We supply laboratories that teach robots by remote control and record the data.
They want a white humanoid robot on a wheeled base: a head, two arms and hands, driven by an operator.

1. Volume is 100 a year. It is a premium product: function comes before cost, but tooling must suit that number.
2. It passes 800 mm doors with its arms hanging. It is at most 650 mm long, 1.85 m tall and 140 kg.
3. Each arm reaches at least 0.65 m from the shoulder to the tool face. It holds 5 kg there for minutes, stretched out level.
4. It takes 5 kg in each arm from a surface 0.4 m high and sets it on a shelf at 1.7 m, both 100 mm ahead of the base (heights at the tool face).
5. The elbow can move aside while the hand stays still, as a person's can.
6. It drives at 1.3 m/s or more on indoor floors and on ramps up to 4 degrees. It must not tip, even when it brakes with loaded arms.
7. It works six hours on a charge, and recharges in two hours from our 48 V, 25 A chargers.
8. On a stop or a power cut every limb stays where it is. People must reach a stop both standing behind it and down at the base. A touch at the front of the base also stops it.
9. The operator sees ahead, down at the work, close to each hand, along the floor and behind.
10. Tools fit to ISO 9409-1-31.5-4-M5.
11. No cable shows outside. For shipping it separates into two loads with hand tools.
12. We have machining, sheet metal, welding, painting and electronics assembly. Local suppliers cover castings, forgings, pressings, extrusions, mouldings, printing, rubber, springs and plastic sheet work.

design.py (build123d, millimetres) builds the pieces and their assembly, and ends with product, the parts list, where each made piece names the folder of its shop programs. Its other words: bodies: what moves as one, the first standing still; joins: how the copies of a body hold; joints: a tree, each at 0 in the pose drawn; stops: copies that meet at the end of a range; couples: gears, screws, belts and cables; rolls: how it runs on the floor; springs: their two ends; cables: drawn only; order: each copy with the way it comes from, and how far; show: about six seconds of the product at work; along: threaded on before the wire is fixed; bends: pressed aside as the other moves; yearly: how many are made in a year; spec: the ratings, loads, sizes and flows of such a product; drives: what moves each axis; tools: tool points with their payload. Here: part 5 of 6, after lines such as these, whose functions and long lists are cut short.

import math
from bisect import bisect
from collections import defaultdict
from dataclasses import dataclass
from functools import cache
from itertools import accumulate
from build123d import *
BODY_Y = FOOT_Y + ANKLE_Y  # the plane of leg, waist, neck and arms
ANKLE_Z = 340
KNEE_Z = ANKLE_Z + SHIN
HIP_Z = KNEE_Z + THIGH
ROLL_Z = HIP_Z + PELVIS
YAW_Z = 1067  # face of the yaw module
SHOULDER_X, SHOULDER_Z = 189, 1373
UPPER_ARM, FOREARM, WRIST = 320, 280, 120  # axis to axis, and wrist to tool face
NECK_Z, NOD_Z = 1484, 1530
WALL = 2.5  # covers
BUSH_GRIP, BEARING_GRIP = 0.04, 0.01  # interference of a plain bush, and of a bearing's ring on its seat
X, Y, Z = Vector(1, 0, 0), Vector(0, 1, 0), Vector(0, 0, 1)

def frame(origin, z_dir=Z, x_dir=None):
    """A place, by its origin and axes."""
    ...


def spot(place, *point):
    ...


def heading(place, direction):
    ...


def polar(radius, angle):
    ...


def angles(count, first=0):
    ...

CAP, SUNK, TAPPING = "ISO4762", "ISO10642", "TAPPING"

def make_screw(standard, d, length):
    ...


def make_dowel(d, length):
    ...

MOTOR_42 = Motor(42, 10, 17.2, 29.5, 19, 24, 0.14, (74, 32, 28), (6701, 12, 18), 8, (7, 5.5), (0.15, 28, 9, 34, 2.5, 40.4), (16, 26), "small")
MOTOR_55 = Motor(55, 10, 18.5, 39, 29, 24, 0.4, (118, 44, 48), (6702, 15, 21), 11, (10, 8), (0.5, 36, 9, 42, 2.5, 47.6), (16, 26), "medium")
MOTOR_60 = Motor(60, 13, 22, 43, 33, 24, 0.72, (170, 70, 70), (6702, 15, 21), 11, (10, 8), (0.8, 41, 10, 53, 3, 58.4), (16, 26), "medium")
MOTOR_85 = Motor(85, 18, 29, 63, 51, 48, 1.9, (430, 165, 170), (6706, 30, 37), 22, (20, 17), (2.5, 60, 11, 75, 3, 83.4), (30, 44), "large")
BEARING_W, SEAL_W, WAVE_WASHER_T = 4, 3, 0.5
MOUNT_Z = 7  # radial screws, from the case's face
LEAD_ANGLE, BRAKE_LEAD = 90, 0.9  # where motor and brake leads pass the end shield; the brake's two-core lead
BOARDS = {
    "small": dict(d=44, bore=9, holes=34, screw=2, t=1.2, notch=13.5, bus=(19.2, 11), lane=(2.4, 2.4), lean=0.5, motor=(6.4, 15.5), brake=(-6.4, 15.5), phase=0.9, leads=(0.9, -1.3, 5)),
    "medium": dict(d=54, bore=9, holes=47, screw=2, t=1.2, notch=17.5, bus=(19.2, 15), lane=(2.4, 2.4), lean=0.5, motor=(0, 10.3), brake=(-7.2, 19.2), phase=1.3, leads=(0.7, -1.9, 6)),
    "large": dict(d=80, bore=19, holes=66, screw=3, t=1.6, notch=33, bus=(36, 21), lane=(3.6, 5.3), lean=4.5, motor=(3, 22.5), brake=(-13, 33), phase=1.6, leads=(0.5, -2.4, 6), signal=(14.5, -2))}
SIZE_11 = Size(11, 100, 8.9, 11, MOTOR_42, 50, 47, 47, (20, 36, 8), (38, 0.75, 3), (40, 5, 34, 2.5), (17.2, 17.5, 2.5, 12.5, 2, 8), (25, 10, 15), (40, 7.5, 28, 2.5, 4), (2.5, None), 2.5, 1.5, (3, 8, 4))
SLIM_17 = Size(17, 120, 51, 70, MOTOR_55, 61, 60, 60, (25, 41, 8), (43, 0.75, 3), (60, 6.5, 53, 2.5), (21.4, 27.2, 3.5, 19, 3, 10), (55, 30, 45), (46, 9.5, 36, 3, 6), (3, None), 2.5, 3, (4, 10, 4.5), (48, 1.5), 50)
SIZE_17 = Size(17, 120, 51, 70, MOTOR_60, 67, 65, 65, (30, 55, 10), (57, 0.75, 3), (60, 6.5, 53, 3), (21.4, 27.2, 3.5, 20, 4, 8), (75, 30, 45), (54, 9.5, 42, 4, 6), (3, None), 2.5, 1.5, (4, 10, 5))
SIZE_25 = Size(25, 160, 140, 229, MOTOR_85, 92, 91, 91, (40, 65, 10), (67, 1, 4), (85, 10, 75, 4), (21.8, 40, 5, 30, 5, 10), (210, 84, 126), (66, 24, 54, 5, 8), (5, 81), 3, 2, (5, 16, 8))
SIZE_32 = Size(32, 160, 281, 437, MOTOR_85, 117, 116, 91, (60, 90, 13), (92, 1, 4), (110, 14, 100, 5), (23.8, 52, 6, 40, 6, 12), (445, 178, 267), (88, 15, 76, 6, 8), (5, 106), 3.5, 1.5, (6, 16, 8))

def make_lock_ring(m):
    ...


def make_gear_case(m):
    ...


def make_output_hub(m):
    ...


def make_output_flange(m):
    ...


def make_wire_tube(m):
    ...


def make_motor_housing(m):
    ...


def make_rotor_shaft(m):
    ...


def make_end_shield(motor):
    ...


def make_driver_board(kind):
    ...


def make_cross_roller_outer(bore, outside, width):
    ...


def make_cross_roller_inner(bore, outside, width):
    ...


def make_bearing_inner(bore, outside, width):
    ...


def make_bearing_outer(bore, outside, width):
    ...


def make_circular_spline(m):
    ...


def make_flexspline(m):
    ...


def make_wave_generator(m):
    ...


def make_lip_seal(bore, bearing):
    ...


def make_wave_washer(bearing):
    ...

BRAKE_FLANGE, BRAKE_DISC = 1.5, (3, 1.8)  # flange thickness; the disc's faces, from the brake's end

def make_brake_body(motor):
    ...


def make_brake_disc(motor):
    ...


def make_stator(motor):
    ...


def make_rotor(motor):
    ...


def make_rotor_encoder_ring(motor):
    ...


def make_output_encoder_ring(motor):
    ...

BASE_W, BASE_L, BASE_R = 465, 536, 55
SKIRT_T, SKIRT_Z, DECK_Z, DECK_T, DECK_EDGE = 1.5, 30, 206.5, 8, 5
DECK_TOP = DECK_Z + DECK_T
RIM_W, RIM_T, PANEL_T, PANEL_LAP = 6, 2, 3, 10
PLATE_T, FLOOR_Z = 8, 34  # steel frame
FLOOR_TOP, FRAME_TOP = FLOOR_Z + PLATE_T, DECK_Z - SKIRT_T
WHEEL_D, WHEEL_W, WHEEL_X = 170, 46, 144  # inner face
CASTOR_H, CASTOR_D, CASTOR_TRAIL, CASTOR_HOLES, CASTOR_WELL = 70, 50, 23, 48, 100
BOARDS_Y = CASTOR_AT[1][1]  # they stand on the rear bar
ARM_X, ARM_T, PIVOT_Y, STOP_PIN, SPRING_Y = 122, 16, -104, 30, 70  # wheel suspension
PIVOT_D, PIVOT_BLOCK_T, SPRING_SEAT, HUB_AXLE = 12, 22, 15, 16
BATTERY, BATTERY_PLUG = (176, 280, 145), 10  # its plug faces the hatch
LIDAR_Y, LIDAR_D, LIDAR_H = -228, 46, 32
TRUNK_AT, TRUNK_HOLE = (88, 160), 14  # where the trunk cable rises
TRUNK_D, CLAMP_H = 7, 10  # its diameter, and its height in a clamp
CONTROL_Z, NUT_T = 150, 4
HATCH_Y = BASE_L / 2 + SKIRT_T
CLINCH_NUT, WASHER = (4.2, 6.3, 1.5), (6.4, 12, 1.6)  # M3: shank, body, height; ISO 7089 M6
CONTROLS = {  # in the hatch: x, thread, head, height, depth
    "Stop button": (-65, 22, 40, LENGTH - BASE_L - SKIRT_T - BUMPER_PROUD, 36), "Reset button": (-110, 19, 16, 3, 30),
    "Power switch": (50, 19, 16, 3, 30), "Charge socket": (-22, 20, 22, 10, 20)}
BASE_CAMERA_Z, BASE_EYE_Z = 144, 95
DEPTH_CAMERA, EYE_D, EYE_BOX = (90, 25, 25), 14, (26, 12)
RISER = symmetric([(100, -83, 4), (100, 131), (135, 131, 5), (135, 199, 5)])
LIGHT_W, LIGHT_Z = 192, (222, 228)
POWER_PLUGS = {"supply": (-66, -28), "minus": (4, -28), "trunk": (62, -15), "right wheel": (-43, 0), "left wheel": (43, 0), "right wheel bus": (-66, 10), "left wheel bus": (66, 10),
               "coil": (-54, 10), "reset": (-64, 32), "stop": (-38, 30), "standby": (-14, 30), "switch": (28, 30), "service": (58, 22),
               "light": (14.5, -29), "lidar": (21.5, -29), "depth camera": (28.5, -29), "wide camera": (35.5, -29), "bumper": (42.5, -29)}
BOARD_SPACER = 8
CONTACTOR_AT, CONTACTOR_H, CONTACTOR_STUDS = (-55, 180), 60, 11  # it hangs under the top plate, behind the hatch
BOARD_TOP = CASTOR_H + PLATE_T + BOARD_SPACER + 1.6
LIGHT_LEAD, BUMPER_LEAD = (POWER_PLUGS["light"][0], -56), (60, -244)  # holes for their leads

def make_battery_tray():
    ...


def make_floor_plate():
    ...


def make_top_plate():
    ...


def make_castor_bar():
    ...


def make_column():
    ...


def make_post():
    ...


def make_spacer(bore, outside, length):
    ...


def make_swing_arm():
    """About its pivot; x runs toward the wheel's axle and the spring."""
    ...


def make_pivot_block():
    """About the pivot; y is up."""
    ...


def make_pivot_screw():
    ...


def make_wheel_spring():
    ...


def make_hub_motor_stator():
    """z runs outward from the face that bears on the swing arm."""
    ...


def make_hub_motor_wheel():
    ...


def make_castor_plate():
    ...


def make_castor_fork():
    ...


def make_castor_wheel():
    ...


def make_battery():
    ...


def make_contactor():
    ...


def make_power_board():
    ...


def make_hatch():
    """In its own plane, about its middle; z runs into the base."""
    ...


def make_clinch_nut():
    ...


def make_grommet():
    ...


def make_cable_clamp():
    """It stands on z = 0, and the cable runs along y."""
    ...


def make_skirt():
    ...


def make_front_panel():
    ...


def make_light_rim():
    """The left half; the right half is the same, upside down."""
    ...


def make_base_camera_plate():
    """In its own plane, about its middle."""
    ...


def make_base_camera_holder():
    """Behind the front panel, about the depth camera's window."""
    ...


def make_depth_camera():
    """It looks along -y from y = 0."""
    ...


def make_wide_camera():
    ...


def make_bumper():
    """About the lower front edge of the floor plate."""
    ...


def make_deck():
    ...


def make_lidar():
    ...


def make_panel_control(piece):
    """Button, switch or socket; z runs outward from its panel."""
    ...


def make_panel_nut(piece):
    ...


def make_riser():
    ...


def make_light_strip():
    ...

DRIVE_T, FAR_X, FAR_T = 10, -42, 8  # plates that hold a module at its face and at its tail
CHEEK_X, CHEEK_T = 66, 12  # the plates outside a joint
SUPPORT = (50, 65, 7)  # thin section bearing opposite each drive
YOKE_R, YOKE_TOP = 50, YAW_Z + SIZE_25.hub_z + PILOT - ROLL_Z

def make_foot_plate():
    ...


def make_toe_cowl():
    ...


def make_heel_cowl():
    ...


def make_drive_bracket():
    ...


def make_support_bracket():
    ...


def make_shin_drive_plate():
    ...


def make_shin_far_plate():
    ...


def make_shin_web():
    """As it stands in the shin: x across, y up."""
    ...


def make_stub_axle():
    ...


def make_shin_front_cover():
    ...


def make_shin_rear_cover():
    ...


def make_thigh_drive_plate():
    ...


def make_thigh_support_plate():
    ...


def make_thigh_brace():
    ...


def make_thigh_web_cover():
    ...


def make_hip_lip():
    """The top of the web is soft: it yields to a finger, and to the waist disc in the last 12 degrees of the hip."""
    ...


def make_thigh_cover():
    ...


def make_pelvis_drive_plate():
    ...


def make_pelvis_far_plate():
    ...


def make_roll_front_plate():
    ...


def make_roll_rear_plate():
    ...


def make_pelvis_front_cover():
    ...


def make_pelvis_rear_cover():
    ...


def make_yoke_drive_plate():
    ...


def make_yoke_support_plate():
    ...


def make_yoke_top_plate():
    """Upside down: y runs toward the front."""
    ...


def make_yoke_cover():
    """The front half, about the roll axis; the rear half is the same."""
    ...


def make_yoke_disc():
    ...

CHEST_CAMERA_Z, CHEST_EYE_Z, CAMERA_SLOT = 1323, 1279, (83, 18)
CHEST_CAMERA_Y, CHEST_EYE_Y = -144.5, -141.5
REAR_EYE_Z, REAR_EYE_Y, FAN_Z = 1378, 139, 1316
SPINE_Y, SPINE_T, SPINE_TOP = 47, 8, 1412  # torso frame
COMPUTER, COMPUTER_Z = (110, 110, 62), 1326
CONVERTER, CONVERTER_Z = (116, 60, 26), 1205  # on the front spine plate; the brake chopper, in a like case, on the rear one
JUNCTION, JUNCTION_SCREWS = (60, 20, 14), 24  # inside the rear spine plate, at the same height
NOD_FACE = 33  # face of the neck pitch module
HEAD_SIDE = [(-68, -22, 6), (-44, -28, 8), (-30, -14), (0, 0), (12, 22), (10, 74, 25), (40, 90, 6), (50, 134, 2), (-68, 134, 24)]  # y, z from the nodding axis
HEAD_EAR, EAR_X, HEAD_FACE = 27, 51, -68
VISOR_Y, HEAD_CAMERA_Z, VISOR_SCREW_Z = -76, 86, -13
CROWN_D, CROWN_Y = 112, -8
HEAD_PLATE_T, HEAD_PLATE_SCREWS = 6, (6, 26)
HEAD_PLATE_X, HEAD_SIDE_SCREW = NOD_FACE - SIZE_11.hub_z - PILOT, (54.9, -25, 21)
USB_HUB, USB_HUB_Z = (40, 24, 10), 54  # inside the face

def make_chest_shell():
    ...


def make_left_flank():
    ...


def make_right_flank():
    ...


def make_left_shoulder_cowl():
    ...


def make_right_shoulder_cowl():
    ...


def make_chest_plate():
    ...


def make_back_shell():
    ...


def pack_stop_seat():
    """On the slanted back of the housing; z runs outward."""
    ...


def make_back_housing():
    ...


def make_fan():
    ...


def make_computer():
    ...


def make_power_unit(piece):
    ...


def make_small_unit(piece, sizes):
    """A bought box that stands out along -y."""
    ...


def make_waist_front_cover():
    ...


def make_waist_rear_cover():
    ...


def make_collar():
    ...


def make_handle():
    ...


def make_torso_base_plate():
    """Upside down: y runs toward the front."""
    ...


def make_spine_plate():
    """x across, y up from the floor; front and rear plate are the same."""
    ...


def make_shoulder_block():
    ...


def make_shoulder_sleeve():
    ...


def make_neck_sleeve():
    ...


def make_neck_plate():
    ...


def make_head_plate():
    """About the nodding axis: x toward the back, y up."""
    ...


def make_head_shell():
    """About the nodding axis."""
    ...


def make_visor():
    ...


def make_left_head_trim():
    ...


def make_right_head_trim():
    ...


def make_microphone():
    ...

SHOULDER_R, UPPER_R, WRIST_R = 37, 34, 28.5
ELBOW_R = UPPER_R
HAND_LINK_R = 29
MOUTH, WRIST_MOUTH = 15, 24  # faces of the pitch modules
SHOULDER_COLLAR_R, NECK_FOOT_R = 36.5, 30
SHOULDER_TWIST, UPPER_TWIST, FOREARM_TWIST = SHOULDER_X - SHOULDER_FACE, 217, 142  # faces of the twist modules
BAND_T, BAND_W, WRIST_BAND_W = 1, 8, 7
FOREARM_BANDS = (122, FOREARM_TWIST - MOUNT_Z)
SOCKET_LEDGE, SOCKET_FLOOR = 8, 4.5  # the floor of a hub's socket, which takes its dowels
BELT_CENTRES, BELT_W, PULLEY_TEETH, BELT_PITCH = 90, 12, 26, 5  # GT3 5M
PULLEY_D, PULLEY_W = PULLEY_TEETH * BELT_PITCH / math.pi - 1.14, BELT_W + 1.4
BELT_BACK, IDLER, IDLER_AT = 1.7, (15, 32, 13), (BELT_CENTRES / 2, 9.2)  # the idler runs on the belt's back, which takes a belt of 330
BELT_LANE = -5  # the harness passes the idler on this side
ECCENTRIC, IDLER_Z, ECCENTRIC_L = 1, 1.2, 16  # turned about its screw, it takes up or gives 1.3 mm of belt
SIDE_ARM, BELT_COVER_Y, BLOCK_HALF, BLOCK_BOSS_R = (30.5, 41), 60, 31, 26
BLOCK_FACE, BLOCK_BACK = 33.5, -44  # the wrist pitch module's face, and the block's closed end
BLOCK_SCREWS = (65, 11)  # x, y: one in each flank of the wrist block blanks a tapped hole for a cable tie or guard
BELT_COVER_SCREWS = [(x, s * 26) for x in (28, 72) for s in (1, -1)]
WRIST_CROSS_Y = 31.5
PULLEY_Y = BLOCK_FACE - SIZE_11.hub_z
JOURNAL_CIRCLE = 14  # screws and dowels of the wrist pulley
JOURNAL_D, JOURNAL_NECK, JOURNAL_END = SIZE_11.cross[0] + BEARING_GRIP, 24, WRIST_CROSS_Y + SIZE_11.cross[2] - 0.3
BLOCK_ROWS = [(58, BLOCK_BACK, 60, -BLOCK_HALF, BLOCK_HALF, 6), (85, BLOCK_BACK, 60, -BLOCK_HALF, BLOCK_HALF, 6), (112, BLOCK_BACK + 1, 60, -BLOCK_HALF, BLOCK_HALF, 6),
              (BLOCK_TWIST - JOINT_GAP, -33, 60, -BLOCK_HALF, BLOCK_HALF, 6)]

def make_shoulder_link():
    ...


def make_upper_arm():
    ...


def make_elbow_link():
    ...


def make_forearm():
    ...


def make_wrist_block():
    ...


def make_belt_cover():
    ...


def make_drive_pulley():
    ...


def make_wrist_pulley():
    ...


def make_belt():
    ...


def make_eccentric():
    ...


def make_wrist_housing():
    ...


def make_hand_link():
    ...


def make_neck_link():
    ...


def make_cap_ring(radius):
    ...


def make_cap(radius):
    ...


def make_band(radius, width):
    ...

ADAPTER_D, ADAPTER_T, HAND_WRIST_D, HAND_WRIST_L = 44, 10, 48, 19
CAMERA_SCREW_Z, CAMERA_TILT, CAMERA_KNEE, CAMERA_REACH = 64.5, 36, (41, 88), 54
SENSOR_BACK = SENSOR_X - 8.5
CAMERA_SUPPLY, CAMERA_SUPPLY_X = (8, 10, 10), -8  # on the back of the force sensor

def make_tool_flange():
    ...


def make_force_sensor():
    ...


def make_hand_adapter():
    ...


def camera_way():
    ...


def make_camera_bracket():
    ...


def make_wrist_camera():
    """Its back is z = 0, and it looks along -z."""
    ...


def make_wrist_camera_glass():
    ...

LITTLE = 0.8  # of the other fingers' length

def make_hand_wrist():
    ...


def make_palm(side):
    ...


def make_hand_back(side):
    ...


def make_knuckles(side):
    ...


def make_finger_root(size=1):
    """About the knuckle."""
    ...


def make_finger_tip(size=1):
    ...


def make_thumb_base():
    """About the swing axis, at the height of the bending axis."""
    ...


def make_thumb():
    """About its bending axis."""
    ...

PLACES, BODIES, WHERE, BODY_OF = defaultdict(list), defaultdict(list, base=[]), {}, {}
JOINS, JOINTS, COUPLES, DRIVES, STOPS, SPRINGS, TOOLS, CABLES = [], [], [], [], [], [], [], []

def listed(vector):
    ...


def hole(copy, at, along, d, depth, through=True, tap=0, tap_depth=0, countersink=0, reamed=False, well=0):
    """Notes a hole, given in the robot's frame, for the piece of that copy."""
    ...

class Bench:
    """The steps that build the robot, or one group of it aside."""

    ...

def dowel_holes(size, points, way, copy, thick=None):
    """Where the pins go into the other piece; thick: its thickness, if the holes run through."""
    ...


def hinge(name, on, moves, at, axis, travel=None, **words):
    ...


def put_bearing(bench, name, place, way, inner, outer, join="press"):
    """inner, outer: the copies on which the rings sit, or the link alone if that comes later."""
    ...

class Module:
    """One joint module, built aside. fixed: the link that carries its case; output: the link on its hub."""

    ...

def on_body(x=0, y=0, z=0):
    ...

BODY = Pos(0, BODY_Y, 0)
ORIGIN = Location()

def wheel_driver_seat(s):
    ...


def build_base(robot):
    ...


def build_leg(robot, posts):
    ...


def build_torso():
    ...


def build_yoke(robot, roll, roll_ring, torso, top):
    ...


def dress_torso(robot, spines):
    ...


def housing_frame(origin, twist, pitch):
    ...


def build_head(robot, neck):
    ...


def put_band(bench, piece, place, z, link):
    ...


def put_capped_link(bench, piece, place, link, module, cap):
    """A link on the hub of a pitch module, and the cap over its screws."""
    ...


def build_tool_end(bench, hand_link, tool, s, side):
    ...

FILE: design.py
def build_arm(robot, pitch, s, side):
    shoulder = on_body(s * SHOULDER_X, 0, SHOULDER_Z)
    elbow, wrist = shoulder - Z * UPPER_ARM, shoulder - Z * (UPPER_ARM + FOREARM)
    out, bench = X * s, Bench(f"{side} arm")
    link = lambda name: f"{side} {name}"

    place = housing_frame(shoulder, -out, -Y)
    shoulder_link = bench.put("Shoulder link", place, link("shoulder"))
    roll = Module(link("shoulder roll"), SIZE_17, place * frame((0, MOUTH, 0), -Y, X), link("shoulder"), link("upper arm"))
    roll.into(bench, shoulder_link, 0, [(a, SHOULDER_R - BAND_T) for a in angles(6)[1:]])
    put_band(bench, "Shoulder band", roll.place, MOUNT_Z, link("shoulder"))

    place = housing_frame(shoulder, -Z, -Y)
    upper = put_capped_link(bench, "Upper arm", place, link("upper arm"), roll, "Shoulder cap")
    twist = Module(link("upper arm twist"), SLIM_17, place * frame((UPPER_TWIST, 0, 0), -X, Z), link("upper arm"), link("elbow"))
    twist.into(bench, upper, UPPER_R - BAND_T)
    put_band(bench, "Upper arm band", twist.place, MOUNT_Z, link("upper arm"))

    place = housing_frame(elbow, Z, out)
    elbow_link = bench.put("Elbow link", place, link("elbow"), -Z)
    twist.pin_hub(bench, elbow_link, UPPER_R - BAND_T, floor=SOCKET_FLOOR)
    put_band(bench, "Upper arm band", twist.place, SLIM_17.radial_z, link("elbow"))
    bend = Module(link("elbow"), SLIM_17, place * frame((0, MOUTH, 0), -Y, X), link("elbow"), link("forearm"))
    bend.into(bench, elbow_link, 0, [(a, ELBOW_R - BAND_T) for a in angles(6)[1:]])
    put_band(bench, "Upper arm band", bend.place, MOUNT_Z, link("elbow"))

    place = housing_frame(elbow, -Z, out)
    forearm = put_capped_link(bench, "Forearm", place, link("forearm"), bend, "Elbow cap")
    turn = Module(link("forearm twist"), SIZE_11, place * frame((FOREARM_TWIST, 0, 0), -X, Y), link("forearm"), link("wrist block"))
    turn.into(bench, forearm, WRIST_R - BAND_T)
    for x in FOREARM_BANDS:
        put_band(bench, "Wrist band", turn.place, FOREARM_TWIST - x, link("forearm"))

    place = housing_frame(wrist, Z, out)
    wrist_block = bench.put("Wrist block", place, link("wrist block"), -Z)
    turn.pin_hub(bench, wrist_block, 0, [(a, SIDE_ARM[1] if heading(turn.place, (*polar(1, a), 0)).dot(out) > 0.5 else BLOCK_HALF) for a in angles(4) if heading(turn.place, (*polar(1, a), 0)).dot(out) > -0.5], SOCKET_FLOOR)
    nod = Module(link("wrist pitch"), SIZE_11, place * frame((BELT_CENTRES, BLOCK_FACE, 0), -Y, X), link("wrist block"), link("wrist pulley"))
    nod.into(bench, wrist_block, 0, [(180, BELT_CENTRES - BLOCK_ROWS[0][0]), (90, BLOCK_HALF), (270, BLOCK_HALF)])
    for t in (1, -1):
        bench.bolt(SUNK, 2.5, [spot(place, *BLOCK_SCREWS, t * BLOCK_HALF)], heading(place, Z * -t), [], wrist_block, 6)
    journal = place * frame((0, WRIST_CROSS_Y, 0), Y, X)
    inner, _ = put_bearing(bench, "Cross roller 11", journal, out, link("wrist"), wrist_block, "glue")

    aside, inside = Bench(link("wrist housing")), housing_frame(wrist, out, -Y)
    housing = aside.put("Wrist housing", inside, link("wrist"))
    hole(housing, wrist + out * JOURNAL_END, -out, 8, JOURNAL_END - 24)
    wave = Module(link("wrist roll"), SIZE_11, inside * frame((0, WRIST_MOUTH, 0), -Y, X + Z), link("wrist"), link("hand"))
    wave.into(aside, housing, WRIST_R)
    pulley_face = place * frame((0, PULLEY_Y, 0), Y, X)
    pins = [spot(pulley_face, *polar(JOURNAL_CIRCLE / 2, a), JOURNAL_END - PULLEY_Y) for a in angles(2)]
    aside.dowels(SIZE_11.dowel, pins, out, housing, 7, False)
    bench.put_group(aside, -out)
    JOINS.append([housing, inner, "press"])
    driver = bench.put("Drive pulley", pulley_face * Pos(BELT_CENTRES, 0), link("wrist pulley"), out)
    nod.bolt_hub(bench, driver, PULLEY_W)
    driven = bench.put("Wrist pulley", pulley_face, link("wrist"), out)
    bench.bolt_circle(SUNK, 2.5, pulley_face, JOURNAL_CIRCLE, angles(4, 45), PULLEY_W - 3, -1, [(driven, PULLEY_Y + PULLEY_W - 3 - JOURNAL_END)], housing, 20, well=3)
    dowel_holes(SIZE_11.dowel, pins, out, driven)
    belt = bench.put("Belt", pulley_face * Pos(0, 0, (PULLEY_W - BELT_W) / 2), link("wrist block"), in_place="wound")  # the slack loop is lifted over the flanges
    aside, seat = Bench(link("belt idler")), pulley_face * Pos(*IDLER_AT, SIDE_ARM[1] - PULLEY_Y)
    eccentric = aside.put("Eccentric", seat, link("wrist block"))
    hole(eccentric, spot(seat, -5.7, 0, ECCENTRIC_L), -out, 2, 2.5, False)  # for the pin that turns it
    put_bearing(aside, "Idler bearing", seat * Pos(0, 0, IDLER_Z), -out, eccentric, link("belt idler"))
    bench.put_group(aside, out, 30)
    bench.bolt(SUNK, 4, [spot(seat, ECCENTRIC, 0, ECCENTRIC_L)], -out, [(eccentric, ECCENTRIC_L)], wrist_block, 25, SIDE_ARM[1] - SIDE_ARM[0])
    hinge(link("belt idler"), link("wrist block"), link("belt idler"), seat.position, out)
    cover = bench.put("Belt cover", place, link("wrist block"), out)
    bench.bolt(CAP, 2, [spot(place, x, SIDE_ARM[1] + 8, z) for x, z in BELT_COVER_SCREWS], -out, [(cover, 8)], wrist_block, 12, well=BELT_COVER_Y - SIDE_ARM[1] - 8)

    hand_link = put_capped_link(bench, "Hand link", housing_frame(wrist, -Z, -Y), link("hand"), wave, "Wrist cap")
    build_tool_end(bench, hand_link, frame(wrist, -Z, out), s, side)
    robot.put_group(bench, out)
    pitch.pin_hub(robot, shoulder_link, SHOULDER_COLLAR_R)

    raised = {link("shoulder pitch"): 45}  # a hanging hand has the thigh beside it
    pitch.drives("torso", link("shoulder"), -X, (-178, 178), 180)
    roll.drives(link("shoulder"), link("upper arm"), Y * -s, (-10, 130), 180, after=raised)  # inward the torso stands in its way
    twist.drives(link("upper arm"), link("elbow"), Z * s, (-178, 178), 225, after=raised)
    bend.drives(link("elbow"), link("forearm"), -X, (-135, 135), 225)
    turn.drives(link("forearm"), link("wrist block"), Z * s, (-178, 178), 225, after=raised)
    hinge(link("wrist pulley"), link("wrist block"), link("wrist pulley"), nod.place.position, -X)
    COUPLES.append({"follows": link("wrist pulley"), "drive": link("wrist pitch"), "between": [driver, driven], "belt": belt})
    nod.drives(link("wrist block"), link("wrist"), -X, (-128, 128), 225, wrist, link("wrist pulley"))
    wave.drives(link("wrist"), link("hand"), Y * -s, (-90, 20), 225, after=raised)  # outward the side arm stands in its way
    return pitch, roll, twist, bend, turn, nod, wave


ROBOT = Bench()
POST_COPIES, WHEELS = build_base(ROBOT)
ANKLE, KNEE, HIP, ROLL, ROLL_RING, LIP = build_leg(ROBOT, POST_COPIES)
TORSO, YOKE_TOP_PLATE, SPINES, YAW, SHOULDERS, NECK = build_torso()
build_yoke(ROBOT, ROLL, ROLL_RING, TORSO, YOKE_TOP_PLATE)
ARMS = [build_arm(ROBOT, SHOULDERS[0], 1, "left"), build_arm(ROBOT, SHOULDERS[1], -1, "right")]
NOD = build_head(ROBOT, NECK)
dress_torso(ROBOT, SPINES)


# ================================================================ cables
ARM_WIRE, WRIST_WIRE = 1.3, 1  # AWG 20 and 24 in PTFE, one lead to each contact of the bus plugs
FEED_D, SERVICE_D = 6, 4  # 10 mm2 in silicone; the cable for standby, CAN, stop circuit and camera data
PAIR, DATA = ("red rubber", "black rubber"), ("grey rubber",)
PHASES = ("yellow rubber", "orange rubber", "brown rubber")
POWER = ("red rubber", *PAIR, "black rubber")
HARNESS = (*POWER, *DATA)  # side by side; the grey lead holds CAN and camera data


def on(link, *points, place=ORIGIN):
    return [(link, spot(place, *Vector(point))) for point in points]


def cable(d, stops, strands=("black rubber",)):
    """Runs straight from stop to stop, and bends at three diameters' radius: its own, or that of a sleeve which the stop names. Strands lie side by side, flat in the bends."""
    points = [stop[1] for stop in stops]
    ways = [(b - a).normalized() for a, b in zip(points, points[1:])]
    bends = [come.cross(go) for come, go in zip(ways, ways[1:])]
    flat = next((bend.normalized() for bend in bends if bend.length > 0.3), Vector())
    marks = [(*stops[0][:2], ways[0], flat)]
    for (link, corner, *sleeve), come, go, bend in zip(stops[1:], ways, ways[1:], bends):
        half, radius = math.radians(come.get_angle(go)) / 2, 3.1 * max([d, *sleeve])
        if bend.length > 0.3:
            flat = bend.normalized() * math.copysign(1, bend.dot(flat))
        if half < 0.02:
            marks.append((link, corner, come, flat))
            continue
        reach = radius * math.tan(half)
        marks += [(link, corner - come * reach, come, flat), (link, corner + (go - come).normalized() * (radius / math.cos(half) - radius), (come + go).normalized(), flat), (link, corner + go * reach, go, flat)]
    marks.append((*stops[-1][:2], ways[-1], flat))
    for k, finish in enumerate(strands):
        shift = (k - (len(strands) - 1) / 2) * d
        CABLES.append({"d": d, "finish": finish, "through": [[link, listed(point + flat * shift), listed(way)] for link, point, way, flat in marks]})


def tail_plug(module, *before):
    """To the bus socket at the rim of a driver board; before: corners (x, y) at its height."""
    size = BOARDS[module.m.motor.board]
    return on(module.fixed, *((x, y, module.m.board_z + size["t"] + size["lane"][0]) for x, y in (*before, (size["bus"][0], 0))), place=module.place)


def through(module, y=0):
    """From the bus socket at the bore of a driver board, down the wire tube to the hub."""
    m, size = module.m, BOARDS[module.m.motor.board]
    lane, lean = m.board_z + size["t"] + size["lane"][1], size["lean"]
    return on(module.fixed, (-size["bus"][1], y, lane), (lean, y, lane), (lean, y, m.stack_z - 8), place=module.place) + on(module.output, (0, y, m.cup_z), place=module.place)


def round_module(m, mouth):
    """Corners (x, y) in a housing: along the side of its module, and round the tail."""
    side, tail = m.rim / 2 + 2 + (m.number > 11), mouth - m.board_z
    return [(side, 0), (side, tail + 0.5), (m.rim / 2 - 2.5, tail - 3.6)]


def wire_module(module):
    """The thermistor's fine pair runs with the phase leads and isn't drawn."""
    m, motor, size = module.m, module.m.motor, BOARDS[module.m.motor.board]
    top, r = m.board_z + size["t"] + size["lane"][0], motor.lead_r
    (u, v), (phase_x, brake_x, _) = size["motor"], size["leads"]
    to_plug = {"small": [(u, v)], "medium": [(phase_x, v + 2)], "large": [(u - 6, v), (u + 6, v)]}[motor.board]
    leads = ((size["phase"], phase_x, m.stack_z + motor.stack + motor.overhang, to_plug, PHASES), (BRAKE_LEAD, brake_x, m.brake_z + BRAKE_FLANGE, [size["brake"]], ("blue rubber",)))
    for d, x, start, way, strands in leads:
        cable(d, on(module.fixed, (x, r, start), (x, r, top), *((*p, top) for p in way), place=module.place), strands)


def power_plug(name, z):
    """Down from the height z into a socket of the power board."""
    x, y = POWER_PLUGS[name]
    return [(x, BOARDS_Y + y, z), (x, BOARDS_Y + y, BOARD_TOP + 6)]


def wire_base():
    (x, y), back = CONTACTOR_AT, BATTERY[1] / 2
    stud, plug, lid = FRAME_TOP - PLATE_T - CONTACTOR_H, FLOOR_Z + BATTERY[2] - 16, FRAME_TOP - PLATE_T - 5.5
    over = lambda name, v: [(POWER_PLUGS[name][0], v, lid), *power_plug(name, lid)]
    cable(FEED_D, on("base", (-6, back + BATTERY_PLUG, plug), (-6, y, plug), (-6, y, stud - 21), (x + CONTACTOR_STUDS, y, stud - 21), (x + CONTACTOR_STUDS, y, stud)), PAIR[:1])
    cable(FEED_D, on("base", *power_plug("supply", stud)), PAIR[:1])
    cable(FEED_D, on("base", (POWER_PLUGS["minus"][0], back + BATTERY_PLUG, plug), *power_plug("minus", plug)))
    cable(3, on("base", (POWER_PLUGS["coil"][0], y + 17, plug), *power_plug("coil", plug)))
    for name, piece in (("stop", "Stop button"), ("reset", "Reset button"), ("switch", "Power switch")):
        u, *_, depth = CONTROLS[piece]
        v = HATCH_Y - depth
        cable(3, on("base", (u, v, CONTROL_Z), (u, v - 14, CONTROL_Z), (u, v - 14, CONTROL_Z - 22), *power_plug(name, CONTROL_Z - 38)))
    u, *_, depth = CONTROLS["Charge socket"]
    cable(6, on("base", (u, HATCH_Y - depth, CONTROL_Z), (u, back, CONTROL_Z)))
    cable(4, on("base", (POWER_PLUGS["standby"][0], back, CONTROL_Z - 10), *power_plug("standby", CONTROL_Z - 10)))
    behind = SKIRT_T + PANEL_T - BASE_L / 2
    cable(3, on("base", (0, LIDAR_Y, DECK_TOP), (0, LIDAR_Y, lid), *over("lidar", -190)))
    cable(1.2, on("base", (0, RISER[0][1], sum(LIGHT_Z) / 2), (0, LIGHT_LEAD[1] - 9, sum(LIGHT_Z) / 2), (*LIGHT_LEAD, sum(LIGHT_Z) / 2), *over("light", LIGHT_LEAD[1])), PAIR)
    cable(1.2, on("base", (BUMPER_LEAD[0], BUMPER_LEAD[1] - 7, FLOOR_Z - 1.5), (*BUMPER_LEAD, FLOOR_Z - 1.5), (*BUMPER_LEAD, 170), *over("bumper", -215)), PAIR)
    cable(3.5, on("base", (0, behind + DEPTH_CAMERA[2], BASE_CAMERA_Z), (0, -212, BASE_CAMERA_Z), *over("depth camera", -212)))
    cable(3, on("base", (0, behind + EYE_BOX[1], BASE_EYE_Z), (0, -222, BASE_EYE_Z), *over("wide camera", -222)))
    size = BOARDS["large"]
    for s, side in ((1, "left"), (-1, "right")):
        driver, lane, (u, v) = wheel_driver_seat(s) * Pos(0, 0, BOARD_SPACER + size["t"]), size["lane"][0], size["motor"]
        up = power_plug(f"{side} wheel", BOARD_TOP + 32)[::-1]
        cable(4, on("base", *up, (s * 78, BOARDS_Y, BOARD_TOP + 32), (s * 78, BOARDS_Y, BOARD_TOP + lane), spot(driver, size["bus"][0], 0, lane)))
        cable(2.5, on("base", *power_plug(f"{side} wheel bus", BOARD_TOP + 18)[::-1], spot(driver, *size["signal"], 18), spot(driver, *size["signal"], 4)), DATA)
        cable(5, on(f"{side} swing arm", (s * WHEEL_X, 0, WHEEL_D / 2), (s * 102, 0, WHEEL_D / 2), (s * 102, 0, 135))
              + on("base", (s * 102, 80, 135), (s * 130, 104, 135), (s * 130, 130, 135), spot(driver, u, v, 135 - BOARD_TOP), spot(driver, u, v, 4)))


def bypass(module):
    """The service cable's way from the hub up the wire tube, over the driver board and out past its rim."""
    m, size = module.m, BOARDS["large"]
    top = m.board_z + size["t"]
    corners = [(0, -5, m.stack_z - 8), (0, -5, top + 6.5), (18, -10.3, top + 6.5), (36, -10.3, top + 6), (45, -8.5, top + 5.5), (56, 0, top + size["lane"][0])]
    return on(module.output, (0, 0, m.cup_z), place=module.place) + on(module.fixed, *corners, place=module.place)


def wire_leg():
    """The trunk is plugged from board to board. The service cable shares its sleeve between the joints, runs past the boards uncut, and drops a short lead to each."""
    out, front, under = CHEEK_X + CHEEK_T + CLAMP_H, -CHEEK_X - 10.5, ROLL_Z + YOKE_TOP - 7.5
    base = on("base", (*TRUNK_AT, 170), (*TRUNK_AT, ANKLE_Z), (TRUNK_AT[0], BODY_Y, ANKLE_Z))
    shin = on("shin", *(on_body(FAR_X - 9, 0, z) for z in (ANKLE_Z + 70, KNEE_Z - 70)))
    thigh = on("thigh", on_body(out, 0, KNEE_Z), on_body(out, 0, HIP_Z))
    pelvis = on("pelvis", on_body(-53, 0, HIP_Z + 92), on_body(-78, 16, ROLL_Z - 4)) + tail_plug(ROLL, (78, 0))[:1]
    yoke = on("yoke", on_body(0, front, ROLL_Z - 3), on_body(0, front, under), on_body(0, 5, under), on_body(0, 5, YAW_Z))
    cable(TRUNK_D, on("base", *power_plug("trunk", 128)[::-1]) + base + through(ANKLE)[::-1])
    cable(TRUNK_D, tail_plug(ANKLE, (50, 0))[::-1] + shin + tail_plug(KNEE, (50, 0)))
    cable(TRUNK_D, through(KNEE) + thigh + through(HIP)[::-1])
    cable(TRUNK_D, tail_plug(HIP, (50, 0))[::-1] + pelvis + tail_plug(ROLL))
    cable(TRUNK_D, through(ROLL) + yoke + through(YAW)[::-1])
    way = on("base", *power_plug("service", 110)[::-1])
    for shared, past in ((base, bypass(ANKLE)), (shin, bypass(KNEE)[::-1]), (thigh, bypass(HIP)), (pelvis, bypass(ROLL)[::-1]), (yoke, bypass(YAW)[:4])):
        way += [(*stop, TRUNK_D) for stop in shared] + past
    (_, (_, y, z)), middle = way[-1], BODY_Y + SPINE_Y - JUNCTION[2] / 2
    cable(SERVICE_D, way + on("torso", (50, y, z), (50, y, CONVERTER_Z), (50, middle, CONVERTER_Z), (JUNCTION[0] / 2, middle, CONVERTER_Z)), DATA)
    for module in (ANKLE, KNEE, HIP, ROLL, YAW):
        (x, y), top = BOARDS["large"]["signal"], module.m.board_z + BOARDS["large"]["t"]
        cable(1.5, on(module.fixed, (x, y, top + 4), (x, -9, top + 6.5), place=module.place), DATA)


def wire_torso():
    front, top, rear = -SPINE_Y - SPINE_T - CONVERTER[2] / 2, CONVERTER_Z + CONVERTER[1] / 2, SPINE_Y + SPINE_T
    middle, junction = SPINE_Y - JUNCTION[2] / 2, CONVERTER_Z + JUNCTION[1] / 2
    inside = lambda *points: on("torso", *points, place=BODY)
    cable(TRUNK_D, tail_plug(YAW, (62, 0))[::-1] + inside((62, 0, 1225), (20, -20, 1260), (20, front, 1260), (20, front, top)))
    cable(3, inside((0, middle, junction), (0, middle, 1250), (0, front, 1250), (0, front, top)))  # standby and the run line
    cable(SERVICE_D, inside((22, middle, junction), (22, middle, 1282), (22, rear, 1282)), DATA)
    cable(3.5, inside((14, front, top), (14, front, 1246), (14, -front, 1246), (14, -front, top)))  # the drive outputs, to the brake chopper
    cable(5, inside((-20, front, top), (-20, front, 1282), (-20, rear, 1282)))
    button = spot(pack_stop_seat(), 0, 0, -CONTROLS["Stop button"][4])
    lane, low = rear + COMPUTER[2] + 1, COMPUTER_Z - COMPUTER[1] / 2 - 4.5
    cable(3, inside(button, (button.X, lane, button.Z - 2), (-62, lane, 1312), (-62, lane, low), (-24, lane, low), (-24, middle, low), (-24, middle, junction)))
    for s, pitch in zip((1, -1), SHOULDERS):
        cable(ARM_WIRE, inside((s * 8, front, top), (s * 8, front, 1256), (s * 8, -10, 1256)) + tail_plug(pitch, (70, 0)), POWER)
        cable(ARM_WIRE, inside((s * 22, rear, 1294), (s * 22, 25, 1294)) + tail_plug(pitch, (70, 0)), DATA)
    cable(3.5, inside((0, CHEST_CAMERA_Y + DEPTH_CAMERA[2], CHEST_CAMERA_Z), (0, rear, CHEST_CAMERA_Z)))
    cable(3, inside((0, CHEST_EYE_Y + EYE_BOX[1], CHEST_EYE_Z), (0, -90, CHEST_EYE_Z), (0, 0, 1300), (0, rear, 1300)))
    cable(3, inside((4.5, REAR_EYE_Y, REAR_EYE_Z - 4), (4.5, rear + COMPUTER[2], REAR_EYE_Z - 4)))
    cable(1.2, inside((30, rear + COMPUTER[2] + 8, FAN_Z), (41, rear + COMPUTER[2] + 8, FAN_Z), (41, rear + COMPUTER[2], FAN_Z)), PAIR)
    rise = inside((26, 0, 1385)) + tail_plug(NECK, (26, 0))
    cable(WRIST_WIRE, inside((-14, front, top), (-14, front, 1264), (-14, -20, 1264), (26, -10, 1320)) + rise, POWER)
    cable(WRIST_WIRE, inside((15, rear, 1360), (15, 25, 1360)) + rise, DATA)
    link = WHERE["Neck link-1"]
    cable(WRIST_WIRE, through(NECK) + on("neck", *((x, y, 0) for x, y in round_module(SIZE_11, NOD_FACE)), place=link) + tail_plug(NOD), HARNESS)
    head, (width, _, depth), face = Pos(on_body(z=NOD_Z)), USB_HUB, HEAD_FACE + WALL
    beside = HEAD_PLATE_X + HEAD_PLATE_T + 1.8
    cable(2, through(NOD) + on("head", (beside, 0, 0), (beside, 0, USB_HUB_Z), (beside, face + depth / 2, USB_HUB_Z), (width / 2, face + depth / 2, USB_HUB_Z), place=head))
    cable(3, on("head", (0, face + depth, USB_HUB_Z), (0, -36, USB_HUB_Z), (0, -36, HEAD_CAMERA_Z), (0, VISOR_Y + 3 + DEPTH_CAMERA[2], HEAD_CAMERA_Z), place=head))
    cable(3, on("head", (-10, face + depth, USB_HUB_Z), (-10, CROWN_Y, USB_HUB_Z), (0, CROWN_Y, 105), (0, CROWN_Y, HEAD_SIDE[-1][1]), place=head))


def wire_arm(modules, k, side):
    pitch, roll, twist, bend, turn, nod, wave = modules
    within = lambda piece, link, *points: on(f"{side} {link}", *((x, y, 0) for x, y in points), place=WHERE[f"{piece}-{k}"])
    cable(ARM_WIRE, through(pitch) + within("Shoulder link", "shoulder", *round_module(SIZE_17, MOUTH)) + tail_plug(roll), HARNESS)
    cable(ARM_WIRE, through(roll) + within("Upper arm", "upper arm", (0, 34), (26, 34), (45, 27), (90, 8)) + on(twist.fixed, (27, 0, SLIM_17.board_z + 24), place=twist.place) + tail_plug(twist, (27, 0)), HARNESS)
    cable(ARM_WIRE, through(twist) + within("Elbow link", "elbow", (82, 0), (50, -32), (35, -59.5), (27, -64.5)) + tail_plug(bend), HARNESS)
    cable(WRIST_WIRE, through(bend) + within("Forearm", "forearm", (0, 32.4), (18, 32.4), (36, 26), (50, 23)) + tail_plug(turn, (24.7, 0)), HARNESS)
    cable(WRIST_WIRE, through(turn) + within("Wrist block", "wrist block", (120, 0), (118, -22), (114.5, -34.5), (111, -38.5)) + tail_plug(nod), HARNESS)
    corners = ((BELT_CENTRES, 0), (BELT_CENTRES - 30, BELT_LANE), (30, BELT_LANE), (0, 0))
    over = on(f"{side} wrist block", *((x, y, PULLEY_W + 1.2) for x, y in corners), place=WHERE[f"Wrist pulley-{k}"])
    cable(WRIST_WIRE, through(nod)[:-1] + over + within("Wrist housing", "wrist", *round_module(SIZE_11, WRIST_MOUTH)) + tail_plug(wave), HARNESS)
    tool, (width, _, height) = WHERE[f"Tool flange-{k}"], CAMERA_SUPPLY
    for y, (u, v, end) in ((1.2, (0, 6, SENSOR_BACK)), (-1.2, (CAMERA_SUPPLY_X, 0, SENSOR_BACK - height))):
        neck = on(wave.output, *((a, b, y) for a, b in ((0, 37.5), (16, 37.8), (22.5, 33.8), (30, 31), (37, 27), (47, 3))), place=WHERE[f"Hand link-{k}"])
        cable(2, through(wave, y) + neck + on(wave.output, (u, v, 57), (u, v, end), place=tool))
    cable(2, on(wave.output, (CAMERA_SUPPLY_X + width / 2, 0, CAMERA_SCREW_Z), *((x, 0, z) for x, z in camera_way()[1:]), place=tool))
    cable(3, on(wave.output, (0, 0, WRIST - 6), (0, 0, WRIST + HAND_WRIST_L), place=tool))


for joint_module in (ANKLE, KNEE, HIP, ROLL, YAW, NECK, NOD, *ARMS[0], *ARMS[1]):
    wire_module(joint_module)
wire_base()
wire_leg()
wire_torso()
wire_arm(ARMS[0], 1, "left")
wire_arm(ARMS[1], 2, "right")


def copies(piece, shape):
    return [place * shape for place in PLACES[piece]]


if __name__ == "__main__":
    assembly = Compound(children=[
        *copies("Floor plate", make_floor_plate()),  # Floor plate
        *copies("Bumper", make_bumper()),  # Bumper
        *copies("Grommet", make_grommet()),  # Grommet
        *copies("Column", make_column()),  # Column
        *copies("Swing arm", make_swing_arm()),  # Swing arm
        *copies("Pivot bush", make_spacer(PIVOT_D, PIVOT_D + 2 + BUSH_GRIP, ARM_T)),  # Pivot bush
        *copies("Spring guide", make_spacer(6.4, 16, 10)),  # Spring guide
        *copies("Pivot block", make_pivot_block()),  # Pivot block
        *copies("Pivot screw", make_pivot_screw()),  # Pivot screw
        *copies("Hub motor stator", make_hub_motor_stator()),  # Hub motor stator
        *copies("Hub motor wheel", make_hub_motor_wheel()),  # Hub motor wheel
        *copies("Wheel spring", make_wheel_spring()),  # Wheel spring
        *copies("Castor bar", make_castor_bar()),  # Castor bar
        *copies("Castor plate", make_castor_plate()),  # Castor plate
        *copies("Castor fork", make_castor_fork()),  # Castor fork
        *copies("Castor wheel", make_castor_wheel()),  # Castor wheel
        *copies("Contactor", make_contactor()),  # Contactor
        *copies("Castor spacer", make_spacer(6.4, 16, CASTOR_H - FLOOR_TOP)),  # Castor spacer
        *copies("Washer M6", make_spacer(*WASHER)),  # Washer M6
        *copies("Board spacer", make_spacer(3.2, 6, BOARD_SPACER)),  # Board spacer
        *copies("Power board", make_power_board()),  # Power board
        *copies("Driver board large", make_driver_board("large")),  # Driver board large
        *copies("Top plate", make_top_plate()),  # Top plate
        *copies("Post", make_post()),  # Post
        *copies("Skirt", make_skirt()),  # Skirt
        *copies("Clinch nut", make_clinch_nut()),  # Clinch nut
        *copies("Front panel", make_front_panel()),  # Front panel
        *copies("Light rim", make_light_rim()),  # Light rim
        *copies("Base camera holder", make_base_camera_holder()),  # Base camera holder
        *copies("Depth camera", make_depth_camera()),  # Depth camera
        *copies("Wide camera", make_wide_camera()),  # Wide camera
        *copies("Base camera plate", make_base_camera_plate()),  # Base camera plate
        *copies("Hatch", make_hatch()),  # Hatch
        *copies("Stop button", make_panel_control("Stop button")),  # Stop button
        *copies("Stop button nut", make_panel_nut("Stop button")),  # Stop button nut
        *copies("Reset button", make_panel_control("Reset button")),  # Reset button
        *copies("Reset button nut", make_panel_nut("Reset button")),  # Reset button nut
        *copies("Power switch", make_panel_control("Power switch")),  # Power switch
        *copies("Power switch nut", make_panel_nut("Power switch")),  # Power switch nut
        *copies("Charge socket", make_panel_control("Charge socket")),  # Charge socket
        *copies("Charge socket nut", make_panel_nut("Charge socket")),  # Charge socket nut
        *copies("Deck", make_deck()),  # Deck
        *copies("Riser", make_riser()),  # Riser
        *copies("Light strip", make_light_strip()),  # Light strip
        *copies("Lidar", make_lidar()),  # Lidar
        *copies("Battery tray", make_battery_tray()),  # Battery tray
        *copies("Battery", make_battery()),  # Battery
        *copies("Shin drive plate", make_shin_drive_plate()),  # Shin drive plate
        *copies("Gear case 32", make_gear_case(SIZE_32)),  # Gear case 32
        *copies("Cross roller 32 inner ring", make_cross_roller_inner(*SIZE_32.cross)),  # Cross roller 32 inner ring
        *copies("Cross roller 32 outer ring", make_cross_roller_outer(*SIZE_32.cross)),  # Cross roller 32 outer ring
        *copies("Lock ring 32", make_lock_ring(SIZE_32)),  # Lock ring 32
        *copies("Output hub 32", make_output_hub(SIZE_32)),  # Output hub 32
        *copies("Output flange 32", make_output_flange(SIZE_32)),  # Output flange 32
        *copies("Wire tube 32", make_wire_tube(SIZE_32)),  # Wire tube 32
        *copies("Flexspline 32", make_flexspline(SIZE_32)),  # Flexspline 32
        *copies("Circular spline 32", make_circular_spline(SIZE_32)),  # Circular spline 32
        *copies("Wave generator 32", make_wave_generator(SIZE_32)),  # Wave generator 32
        *copies("Motor housing 32", make_motor_housing(SIZE_32)),  # Motor housing 32
        *copies("Lip seal 30", make_lip_seal(30, 37)),  # Lip seal 30
        *copies("Bearing 6706 inner ring", make_bearing_inner(30, 37, BEARING_W)),  # Bearing 6706 inner ring
        *copies("Bearing 6706 outer ring", make_bearing_outer(30, 37, BEARING_W)),  # Bearing 6706 outer ring

        *copies("Brake body 85", make_brake_body(MOTOR_85)),  # Brake body 85
        *copies("Brake disc 85", make_brake_disc(MOTOR_85)),  # Brake disc 85
        *copies("Rotor shaft 32", make_rotor_shaft(SIZE_32)),  # Rotor shaft 32
        *copies("Stator 85", make_stator(MOTOR_85)),  # Stator 85
        *copies("Rotor 85", make_rotor(MOTOR_85)),  # Rotor 85
        *copies("Wave washer 37", make_wave_washer(37)),  # Wave washer 37
        *copies("End shield 85", make_end_shield(MOTOR_85)),  # End shield 85
        *copies("Rotor encoder ring 30", make_rotor_encoder_ring(MOTOR_85)),  # Rotor encoder ring 30
        *copies("Output encoder ring 20", make_output_encoder_ring(MOTOR_85)),  # Output encoder ring 20
        *copies("Shin far plate", make_shin_far_plate()),  # Shin far plate
        *copies("Stub axle", make_stub_axle()),  # Stub axle
        *copies("Support bearing inner ring", make_bearing_inner(*SUPPORT)),  # Support bearing inner ring
        *copies("Support bearing outer ring", make_bearing_outer(*SUPPORT)),  # Support bearing outer ring
        *copies("Shin web", make_shin_web()),  # Shin web
        *copies("Shin front cover", make_shin_front_cover()),  # Shin front cover
        *copies("Shin rear cover", make_shin_rear_cover()),  # Shin rear cover
        *copies("Drive bracket", make_drive_bracket()),  # Drive bracket
        *copies("Cable clamp", make_cable_clamp()),  # Cable clamp
        *copies("Support bracket", make_support_bracket()),  # Support bracket
        *copies("Foot plate", make_foot_plate()),  # Foot plate
        *copies("Toe cowl", make_toe_cowl()),  # Toe cowl
        *copies("Heel cowl", make_heel_cowl()),  # Heel cowl
        *copies("Thigh drive plate", make_thigh_drive_plate()),  # Thigh drive plate
        *copies("Pelvis drive plate", make_pelvis_drive_plate()),  # Pelvis drive plate
        *copies("Pelvis far plate", make_pelvis_far_plate()),  # Pelvis far plate
        *copies("Roll front plate", make_roll_front_plate()),  # Roll front plate
        *copies("Gear case 25", make_gear_case(SIZE_25)),  # Gear case 25
        *copies("Cross roller 25 inner ring", make_cross_roller_inner(*SIZE_25.cross)),  # Cross roller 25 inner ring
        *copies("Cross roller 25 outer ring", make_cross_roller_outer(*SIZE_25.cross)),  # Cross roller 25 outer ring
        *copies("Lock ring 25", make_lock_ring(SIZE_25)),  # Lock ring 25
        *copies("Output hub 25", make_output_hub(SIZE_25)),  # Output hub 25
        *copies("Output flange 25", make_output_flange(SIZE_25)),  # Output flange 25
        *copies("Wire tube 25", make_wire_tube(SIZE_25)),  # Wire tube 25
        *copies("Flexspline 25", make_flexspline(SIZE_25)),  # Flexspline 25
        *copies("Circular spline 25", make_circular_spline(SIZE_25)),  # Circular spline 25
        *copies("Wave generator 25", make_wave_generator(SIZE_25)),  # Wave generator 25
        *copies("Motor housing 25", make_motor_housing(SIZE_25)),  # Motor housing 25
        *copies("Rotor shaft 25", make_rotor_shaft(SIZE_25)),  # Rotor shaft 25
        *copies("Roll rear plate", make_roll_rear_plate()),  # Roll rear plate
        *copies("Pelvis front cover", make_pelvis_front_cover()),  # Pelvis front cover
        *copies("Pelvis rear cover", make_pelvis_rear_cover()),  # Pelvis rear cover
        *copies("Thigh brace", make_thigh_brace()),  # Thigh brace
        *copies("Thigh web cover", make_thigh_web_cover()),  # Thigh web cover
        *copies("Hip lip", make_hip_lip()),  # Hip lip
        *copies("Thigh support plate", make_thigh_support_plate()),  # Thigh support plate
        *copies("Thigh cover", make_thigh_cover()),  # Thigh cover
        *copies("Torso base plate", make_torso_base_plate()),  # Torso base plate
        *copies("Spine plate", make_spine_plate()),  # Spine plate
        *copies("Converter", make_power_unit("Converter")),  # Converter
        *copies("Brake chopper", make_power_unit("Brake chopper")),  # Brake chopper
        *copies("Junction block", make_small_unit("Junction block", JUNCTION)),  # Junction block
        *copies("USB hub", make_small_unit("USB hub", USB_HUB)),  # USB hub
        *copies("Camera supply", make_small_unit("Camera supply", CAMERA_SUPPLY)),  # Camera supply
        *copies("Computer", make_computer()),  # Computer
        *copies("Fan", make_fan()),  # Fan
        *copies("Yoke top plate", make_yoke_top_plate()),  # Yoke top plate
        *copies("Shoulder block", make_shoulder_block()),  # Shoulder block
        *copies("Shoulder sleeve", make_shoulder_sleeve()),  # Shoulder sleeve
        *copies("Gear case 17", make_gear_case(SIZE_17)),  # Gear case 17
        *copies("Cross roller 17 inner ring", make_cross_roller_inner(*SIZE_17.cross)),  # Cross roller 17 inner ring
        *copies("Cross roller 17 outer ring", make_cross_roller_outer(*SIZE_17.cross)),  # Cross roller 17 outer ring
        *copies("Lock ring 17", make_lock_ring(SIZE_17)),  # Lock ring 17
        *copies("Output hub 17", make_output_hub(SIZE_17)),  # Output hub 17
        *copies("Output flange 17", make_output_flange(SIZE_17)),  # Output flange 17
        *copies("Wire tube 17", make_wire_tube(SIZE_17)),  # Wire tube 17
        *copies("Flexspline 17", make_flexspline(SIZE_17)),  # Flexspline 17
        *copies("Circular spline 17", make_circular_spline(SIZE_17)),  # Circular spline 17
        *copies("Wave generator 17", make_wave_generator(SIZE_17)),  # Wave generator 17
        *copies("Motor housing 17", make_motor_housing(SIZE_17)),  # Motor housing 17
        *copies("Lip seal 15", make_lip_seal(15, 21)),  # Lip seal 15
        *copies("Bearing 6702 inner ring", make_bearing_inner(15, 21, BEARING_W)),  # Bearing 6702 inner ring
        *copies("Bearing 6702 outer ring", make_bearing_outer(15, 21, BEARING_W)),  # Bearing 6702 outer ring
        *copies("Brake body 60", make_brake_body(MOTOR_60)),  # Brake body 60
        *copies("Brake disc 60", make_brake_disc(MOTOR_60)),  # Brake disc 60
        *copies("Rotor shaft 17", make_rotor_shaft(SIZE_17)),  # Rotor shaft 17
        *copies("Stator 60", make_stator(MOTOR_60)),  # Stator 60
        *copies("Rotor 60", make_rotor(MOTOR_60)),  # Rotor 60
        *copies("Wave washer 21", make_wave_washer(21)),  # Wave washer 21
        *copies("End shield 60", make_end_shield(MOTOR_60)),  # End shield 60
        *copies("Rotor encoder ring 15", make_rotor_encoder_ring(MOTOR_55)),  # Rotor encoder ring 15
        *copies("Output encoder ring 10", make_output_encoder_ring(MOTOR_55)),  # Output encoder ring 10
        *copies("Driver board medium", make_driver_board("medium")),  # Driver board medium
        *copies("Neck plate", make_neck_plate()),  # Neck plate
        *copies("Neck sleeve", make_neck_sleeve()),  # Neck sleeve
        *copies("Gear case 11", make_gear_case(SIZE_11)),  # Gear case 11
        *copies("Cross roller 11 inner ring", make_cross_roller_inner(*SIZE_11.cross)),  # Cross roller 11 inner ring
        *copies("Cross roller 11 outer ring", make_cross_roller_outer(*SIZE_11.cross)),  # Cross roller 11 outer ring
        *copies("Lock ring 11", make_lock_ring(SIZE_11)),  # Lock ring 11
        *copies("Output hub 11", make_output_hub(SIZE_11)),  # Output hub 11
        *copies("Output flange 11", make_output_flange(SIZE_11)),  # Output flange 11
        *copies("Wire tube 11", make_wire_tube(SIZE_11)),  # Wire tube 11
        *copies("Flexspline 11", make_flexspline(SIZE_11)),  # Flexspline 11
        *copies("Circular spline 11", make_circular_spline(SIZE_11)),  # Circular spline 11
        *copies("Wave generator 11", make_wave_generator(SIZE_11)),  # Wave generator 11
        *copies("Motor housing 11", make_motor_housing(SIZE_11)),  # Motor housing 11
        *copies("Lip seal 12", make_lip_seal(12, 18)),  # Lip seal 12
        *copies("Bearing 6701 inner ring", make_bearing_inner(12, 18, BEARING_W)),  # Bearing 6701 inner ring
        *copies("Bearing 6701 outer ring", make_bearing_outer(12, 18, BEARING_W)),  # Bearing 6701 outer ring
        *copies("Brake body 42", make_brake_body(MOTOR_42)),  # Brake body 42
        *copies("Brake disc 42", make_brake_disc(MOTOR_42)),  # Brake disc 42
        *copies("Rotor shaft 11", make_rotor_shaft(SIZE_11)),  # Rotor shaft 11
        *copies("Stator 42", make_stator(MOTOR_42)),  # Stator 42
        *copies("Rotor 42", make_rotor(MOTOR_42)),  # Rotor 42
        *copies("Wave washer 18", make_wave_washer(18)),  # Wave washer 18
        *copies("End shield 42", make_end_shield(MOTOR_42)),  # End shield 42
        *copies("Rotor encoder ring 12", make_rotor_encoder_ring(MOTOR_42)),  # Rotor encoder ring 12
        *copies("Output encoder ring 7", make_output_encoder_ring(MOTOR_42)),  # Output encoder ring 7
        *copies("Driver board small", make_driver_board("small")),  # Driver board small
        *copies("Collar", make_collar()),  # Collar
        *copies("Handle", make_handle()),  # Handle
        *copies("Yoke drive plate", make_yoke_drive_plate()),  # Yoke drive plate
        *copies("Yoke support plate", make_yoke_support_plate()),  # Yoke support plate
        *copies("Yoke cover", make_yoke_cover()),  # Yoke cover
        *copies("Yoke disc", make_yoke_disc()),  # Yoke disc
        *copies("Shoulder link", make_shoulder_link()),  # Shoulder link
        *copies("Shoulder band", make_band(SHOULDER_R, BAND_W)),  # Shoulder band
        *copies("Upper arm", make_upper_arm()),  # Upper arm
        *copies("Shoulder cap", make_cap(SHOULDER_R)),  # Shoulder cap
        *copies("Shoulder cap ring", make_cap_ring(SHOULDER_R)),  # Shoulder cap ring
        *copies("Gear case 17 slim", make_gear_case(SLIM_17)),  # Gear case 17 slim
        *copies("Cross roller 17 slim inner ring", make_cross_roller_inner(*SLIM_17.cross)),  # Cross roller 17 slim inner ring
        *copies("Cross roller 17 slim outer ring", make_cross_roller_outer(*SLIM_17.cross)),  # Cross roller 17 slim outer ring
        *copies("Lock ring 17 slim", make_lock_ring(SLIM_17)),  # Lock ring 17 slim
        *copies("Output hub 17 slim", make_output_hub(SLIM_17)),  # Output hub 17 slim
        *copies("Output flange 17 slim", make_output_flange(SLIM_17)),  # Output flange 17 slim
        *copies("Wire tube 17 slim", make_wire_tube(SLIM_17)),  # Wire tube 17 slim
        *copies("Flexspline 17 slim", make_flexspline(SLIM_17)),  # Flexspline 17 slim
        *copies("Circular spline 17 slim", make_circular_spline(SLIM_17)),  # Circular spline 17 slim
        *copies("Wave generator 17 slim", make_wave_generator(SLIM_17)),  # Wave generator 17 slim
        *copies("Motor housing 17 slim", make_motor_housing(SLIM_17)),  # Motor housing 17 slim
        *copies("Brake body 55", make_brake_body(MOTOR_55)),  # Brake body 55
        *copies("Brake disc 55", make_brake_disc(MOTOR_55)),  # Brake disc 55
        *copies("Rotor shaft 17 slim", make_rotor_shaft(SLIM_17)),  # Rotor shaft 17 slim
        *copies("Stator 55", make_stator(MOTOR_55)),  # Stator 55
        *copies("Rotor 55", make_rotor(MOTOR_55)),  # Rotor 55
        *copies("End shield 55", make_end_shield(MOTOR_55)),  # End shield 55
        *copies("Upper arm band", make_band(UPPER_R, BAND_W)),  # Upper arm band
        *copies("Elbow link", make_elbow_link()),  # Elbow link
        *copies("Forearm", make_forearm()),  # Forearm
        *copies("Elbow cap", make_cap(ELBOW_R)),  # Elbow cap
        *copies("Elbow cap ring", make_cap_ring(ELBOW_R)),  # Elbow cap ring
        *copies("Wrist band", make_band(WRIST_R, WRIST_BAND_W)),  # Wrist band
        *copies("Wrist block", make_wrist_block()),  # Wrist block
        *copies("Wrist housing", make_wrist_housing()),  # Wrist housing
        *copies("Drive pulley", make_drive_pulley()),  # Drive pulley
        *copies("Wrist pulley", make_wrist_pulley()),  # Wrist pulley
        *copies("Belt", make_belt()),  # Belt
        *copies("Eccentric", make_eccentric()),  # Eccentric
        *copies("Idler bearing inner ring", make_bearing_inner(*IDLER)),  # Idler bearing inner ring
        *copies("Idler bearing outer ring", make_bearing_outer(*IDLER)),  # Idler bearing outer ring
        *copies("Belt cover", make_belt_cover()),  # Belt cover
        *copies("Hand link", make_hand_link()),  # Hand link
        *copies("Wrist cap", make_cap(HAND_LINK_R)),  # Wrist cap
        *copies("Wrist cap ring", make_cap_ring(HAND_LINK_R)),  # Wrist cap ring
        *copies("Tool flange", make_tool_flange()),  # Tool flange
        *copies("Force sensor", make_force_sensor()),  # Force sensor
        *copies("Hand adapter", make_hand_adapter()),  # Hand adapter
        *copies("Hand wrist", make_hand_wrist()),  # Hand wrist
        *copies("Left palm", make_palm(1)),  # Left palm
        *copies("Left hand back", make_hand_back(1)),  # Left hand back
        *copies("Left knuckles", make_knuckles(1)),  # Left knuckles
        *copies("Finger root", make_finger_root()),  # Finger root
        *copies("Finger tip", make_finger_tip()),  # Finger tip
        *copies("Little finger root", make_finger_root(LITTLE)),  # Little finger root
        *copies("Little finger tip", make_finger_tip(LITTLE)),  # Little finger tip
        *copies("Thumb base", make_thumb_base()),  # Thumb base
        *copies("Thumb", make_thumb()),  # Thumb
        *copies("Camera bracket", make_camera_bracket()),  # Camera bracket
        *copies("Wrist camera", make_wrist_camera()),  # Wrist camera
        *copies("Wrist camera glass", make_wrist_camera_glass()),  # Wrist camera glass
        *copies("Right palm", make_palm(-1)),  # Right palm
        *copies("Right hand back", make_hand_back(-1)),  # Right hand back
        *copies("Right knuckles", make_knuckles(-1)),  # Right knuckles
        *copies("Neck link", make_neck_link()),  # Neck link
        *copies("Head plate", make_head_plate()),  # Head plate
        *copies("Head shell", make_head_shell()),  # Head shell
        *copies("Microphone", make_microphone()),  # Microphone
        *copies("Left head trim", make_left_head_trim()),  # Left head trim
        *copies("Right head trim", make_right_head_trim()),  # Right head trim
        *copies("Visor", make_visor()),  # Visor
        *copies("Waist rear cover", make_waist_rear_cover()),  # Waist rear cover
        *copies("Back shell", make_back_shell()),  # Back shell
        *copies("Back housing", make_back_housing()),  # Back housing
        *copies("Chest shell", make_chest_shell()),  # Chest shell
        *copies("Left flank", make_left_flank()),  # Left flank
        *copies("Right flank", make_right_flank()),  # Right flank
        *copies("Left shoulder cowl", make_left_shoulder_cowl()),  # Left shoulder cowl
        *copies("Right shoulder cowl", make_right_shoulder_cowl()),  # Right shoulder cowl
        *copies("Chest plate", make_chest_plate()),  # Chest plate
        *copies("Waist front cover", make_waist_front_cover()),  # Waist front cover
        *copies("Dowel 3x8", make_dowel(3, 8)),  # Dowel 3x8
        *copies("Dowel 4x10", make_dowel(4, 10)),  # Dowel 4x10
        *copies("Dowel 5x10", make_dowel(5, 10)),  # Dowel 5x10
        *copies("Dowel 5x16", make_dowel(5, 16)),  # Dowel 5x16
        *copies("Dowel 6x16", make_dowel(6, 16)),  # Dowel 6x16
        *copies("Screw M2.5x10 countersunk", make_screw(SUNK, 2.5, 10)),  # Screw M2.5x10 countersunk
        *copies("Screw M2.5x12 countersunk", make_screw(SUNK, 2.5, 12)),  # Screw M2.5x12 countersunk
        *copies("Screw M2.5x16", make_screw(CAP, 2.5, 16)),  # Screw M2.5x16
        *copies("Screw M2.5x16 countersunk", make_screw(SUNK, 2.5, 16)),  # Screw M2.5x16 countersunk
        *copies("Screw M2.5x20 countersunk", make_screw(SUNK, 2.5, 20)),  # Screw M2.5x20 countersunk
        *copies("Screw M2.5x25", make_screw(CAP, 2.5, 25)),  # Screw M2.5x25
        *copies("Screw M2.5x4", make_screw(CAP, 2.5, 4)),  # Screw M2.5x4
        *copies("Screw M2.5x6 countersunk", make_screw(SUNK, 2.5, 6)),  # Screw M2.5x6 countersunk
        *copies("Screw M2.5x8 countersunk", make_screw(SUNK, 2.5, 8)),  # Screw M2.5x8 countersunk
        *copies("Screw M2x12", make_screw(CAP, 2, 12)),  # Screw M2x12
        *copies("Screw M2x16", make_screw(CAP, 2, 16)),  # Screw M2x16
        *copies("Screw M2x5", make_screw(CAP, 2, 5)),  # Screw M2x5
        *copies("Screw M2x5 countersunk", make_screw(SUNK, 2, 5)),  # Screw M2x5 countersunk
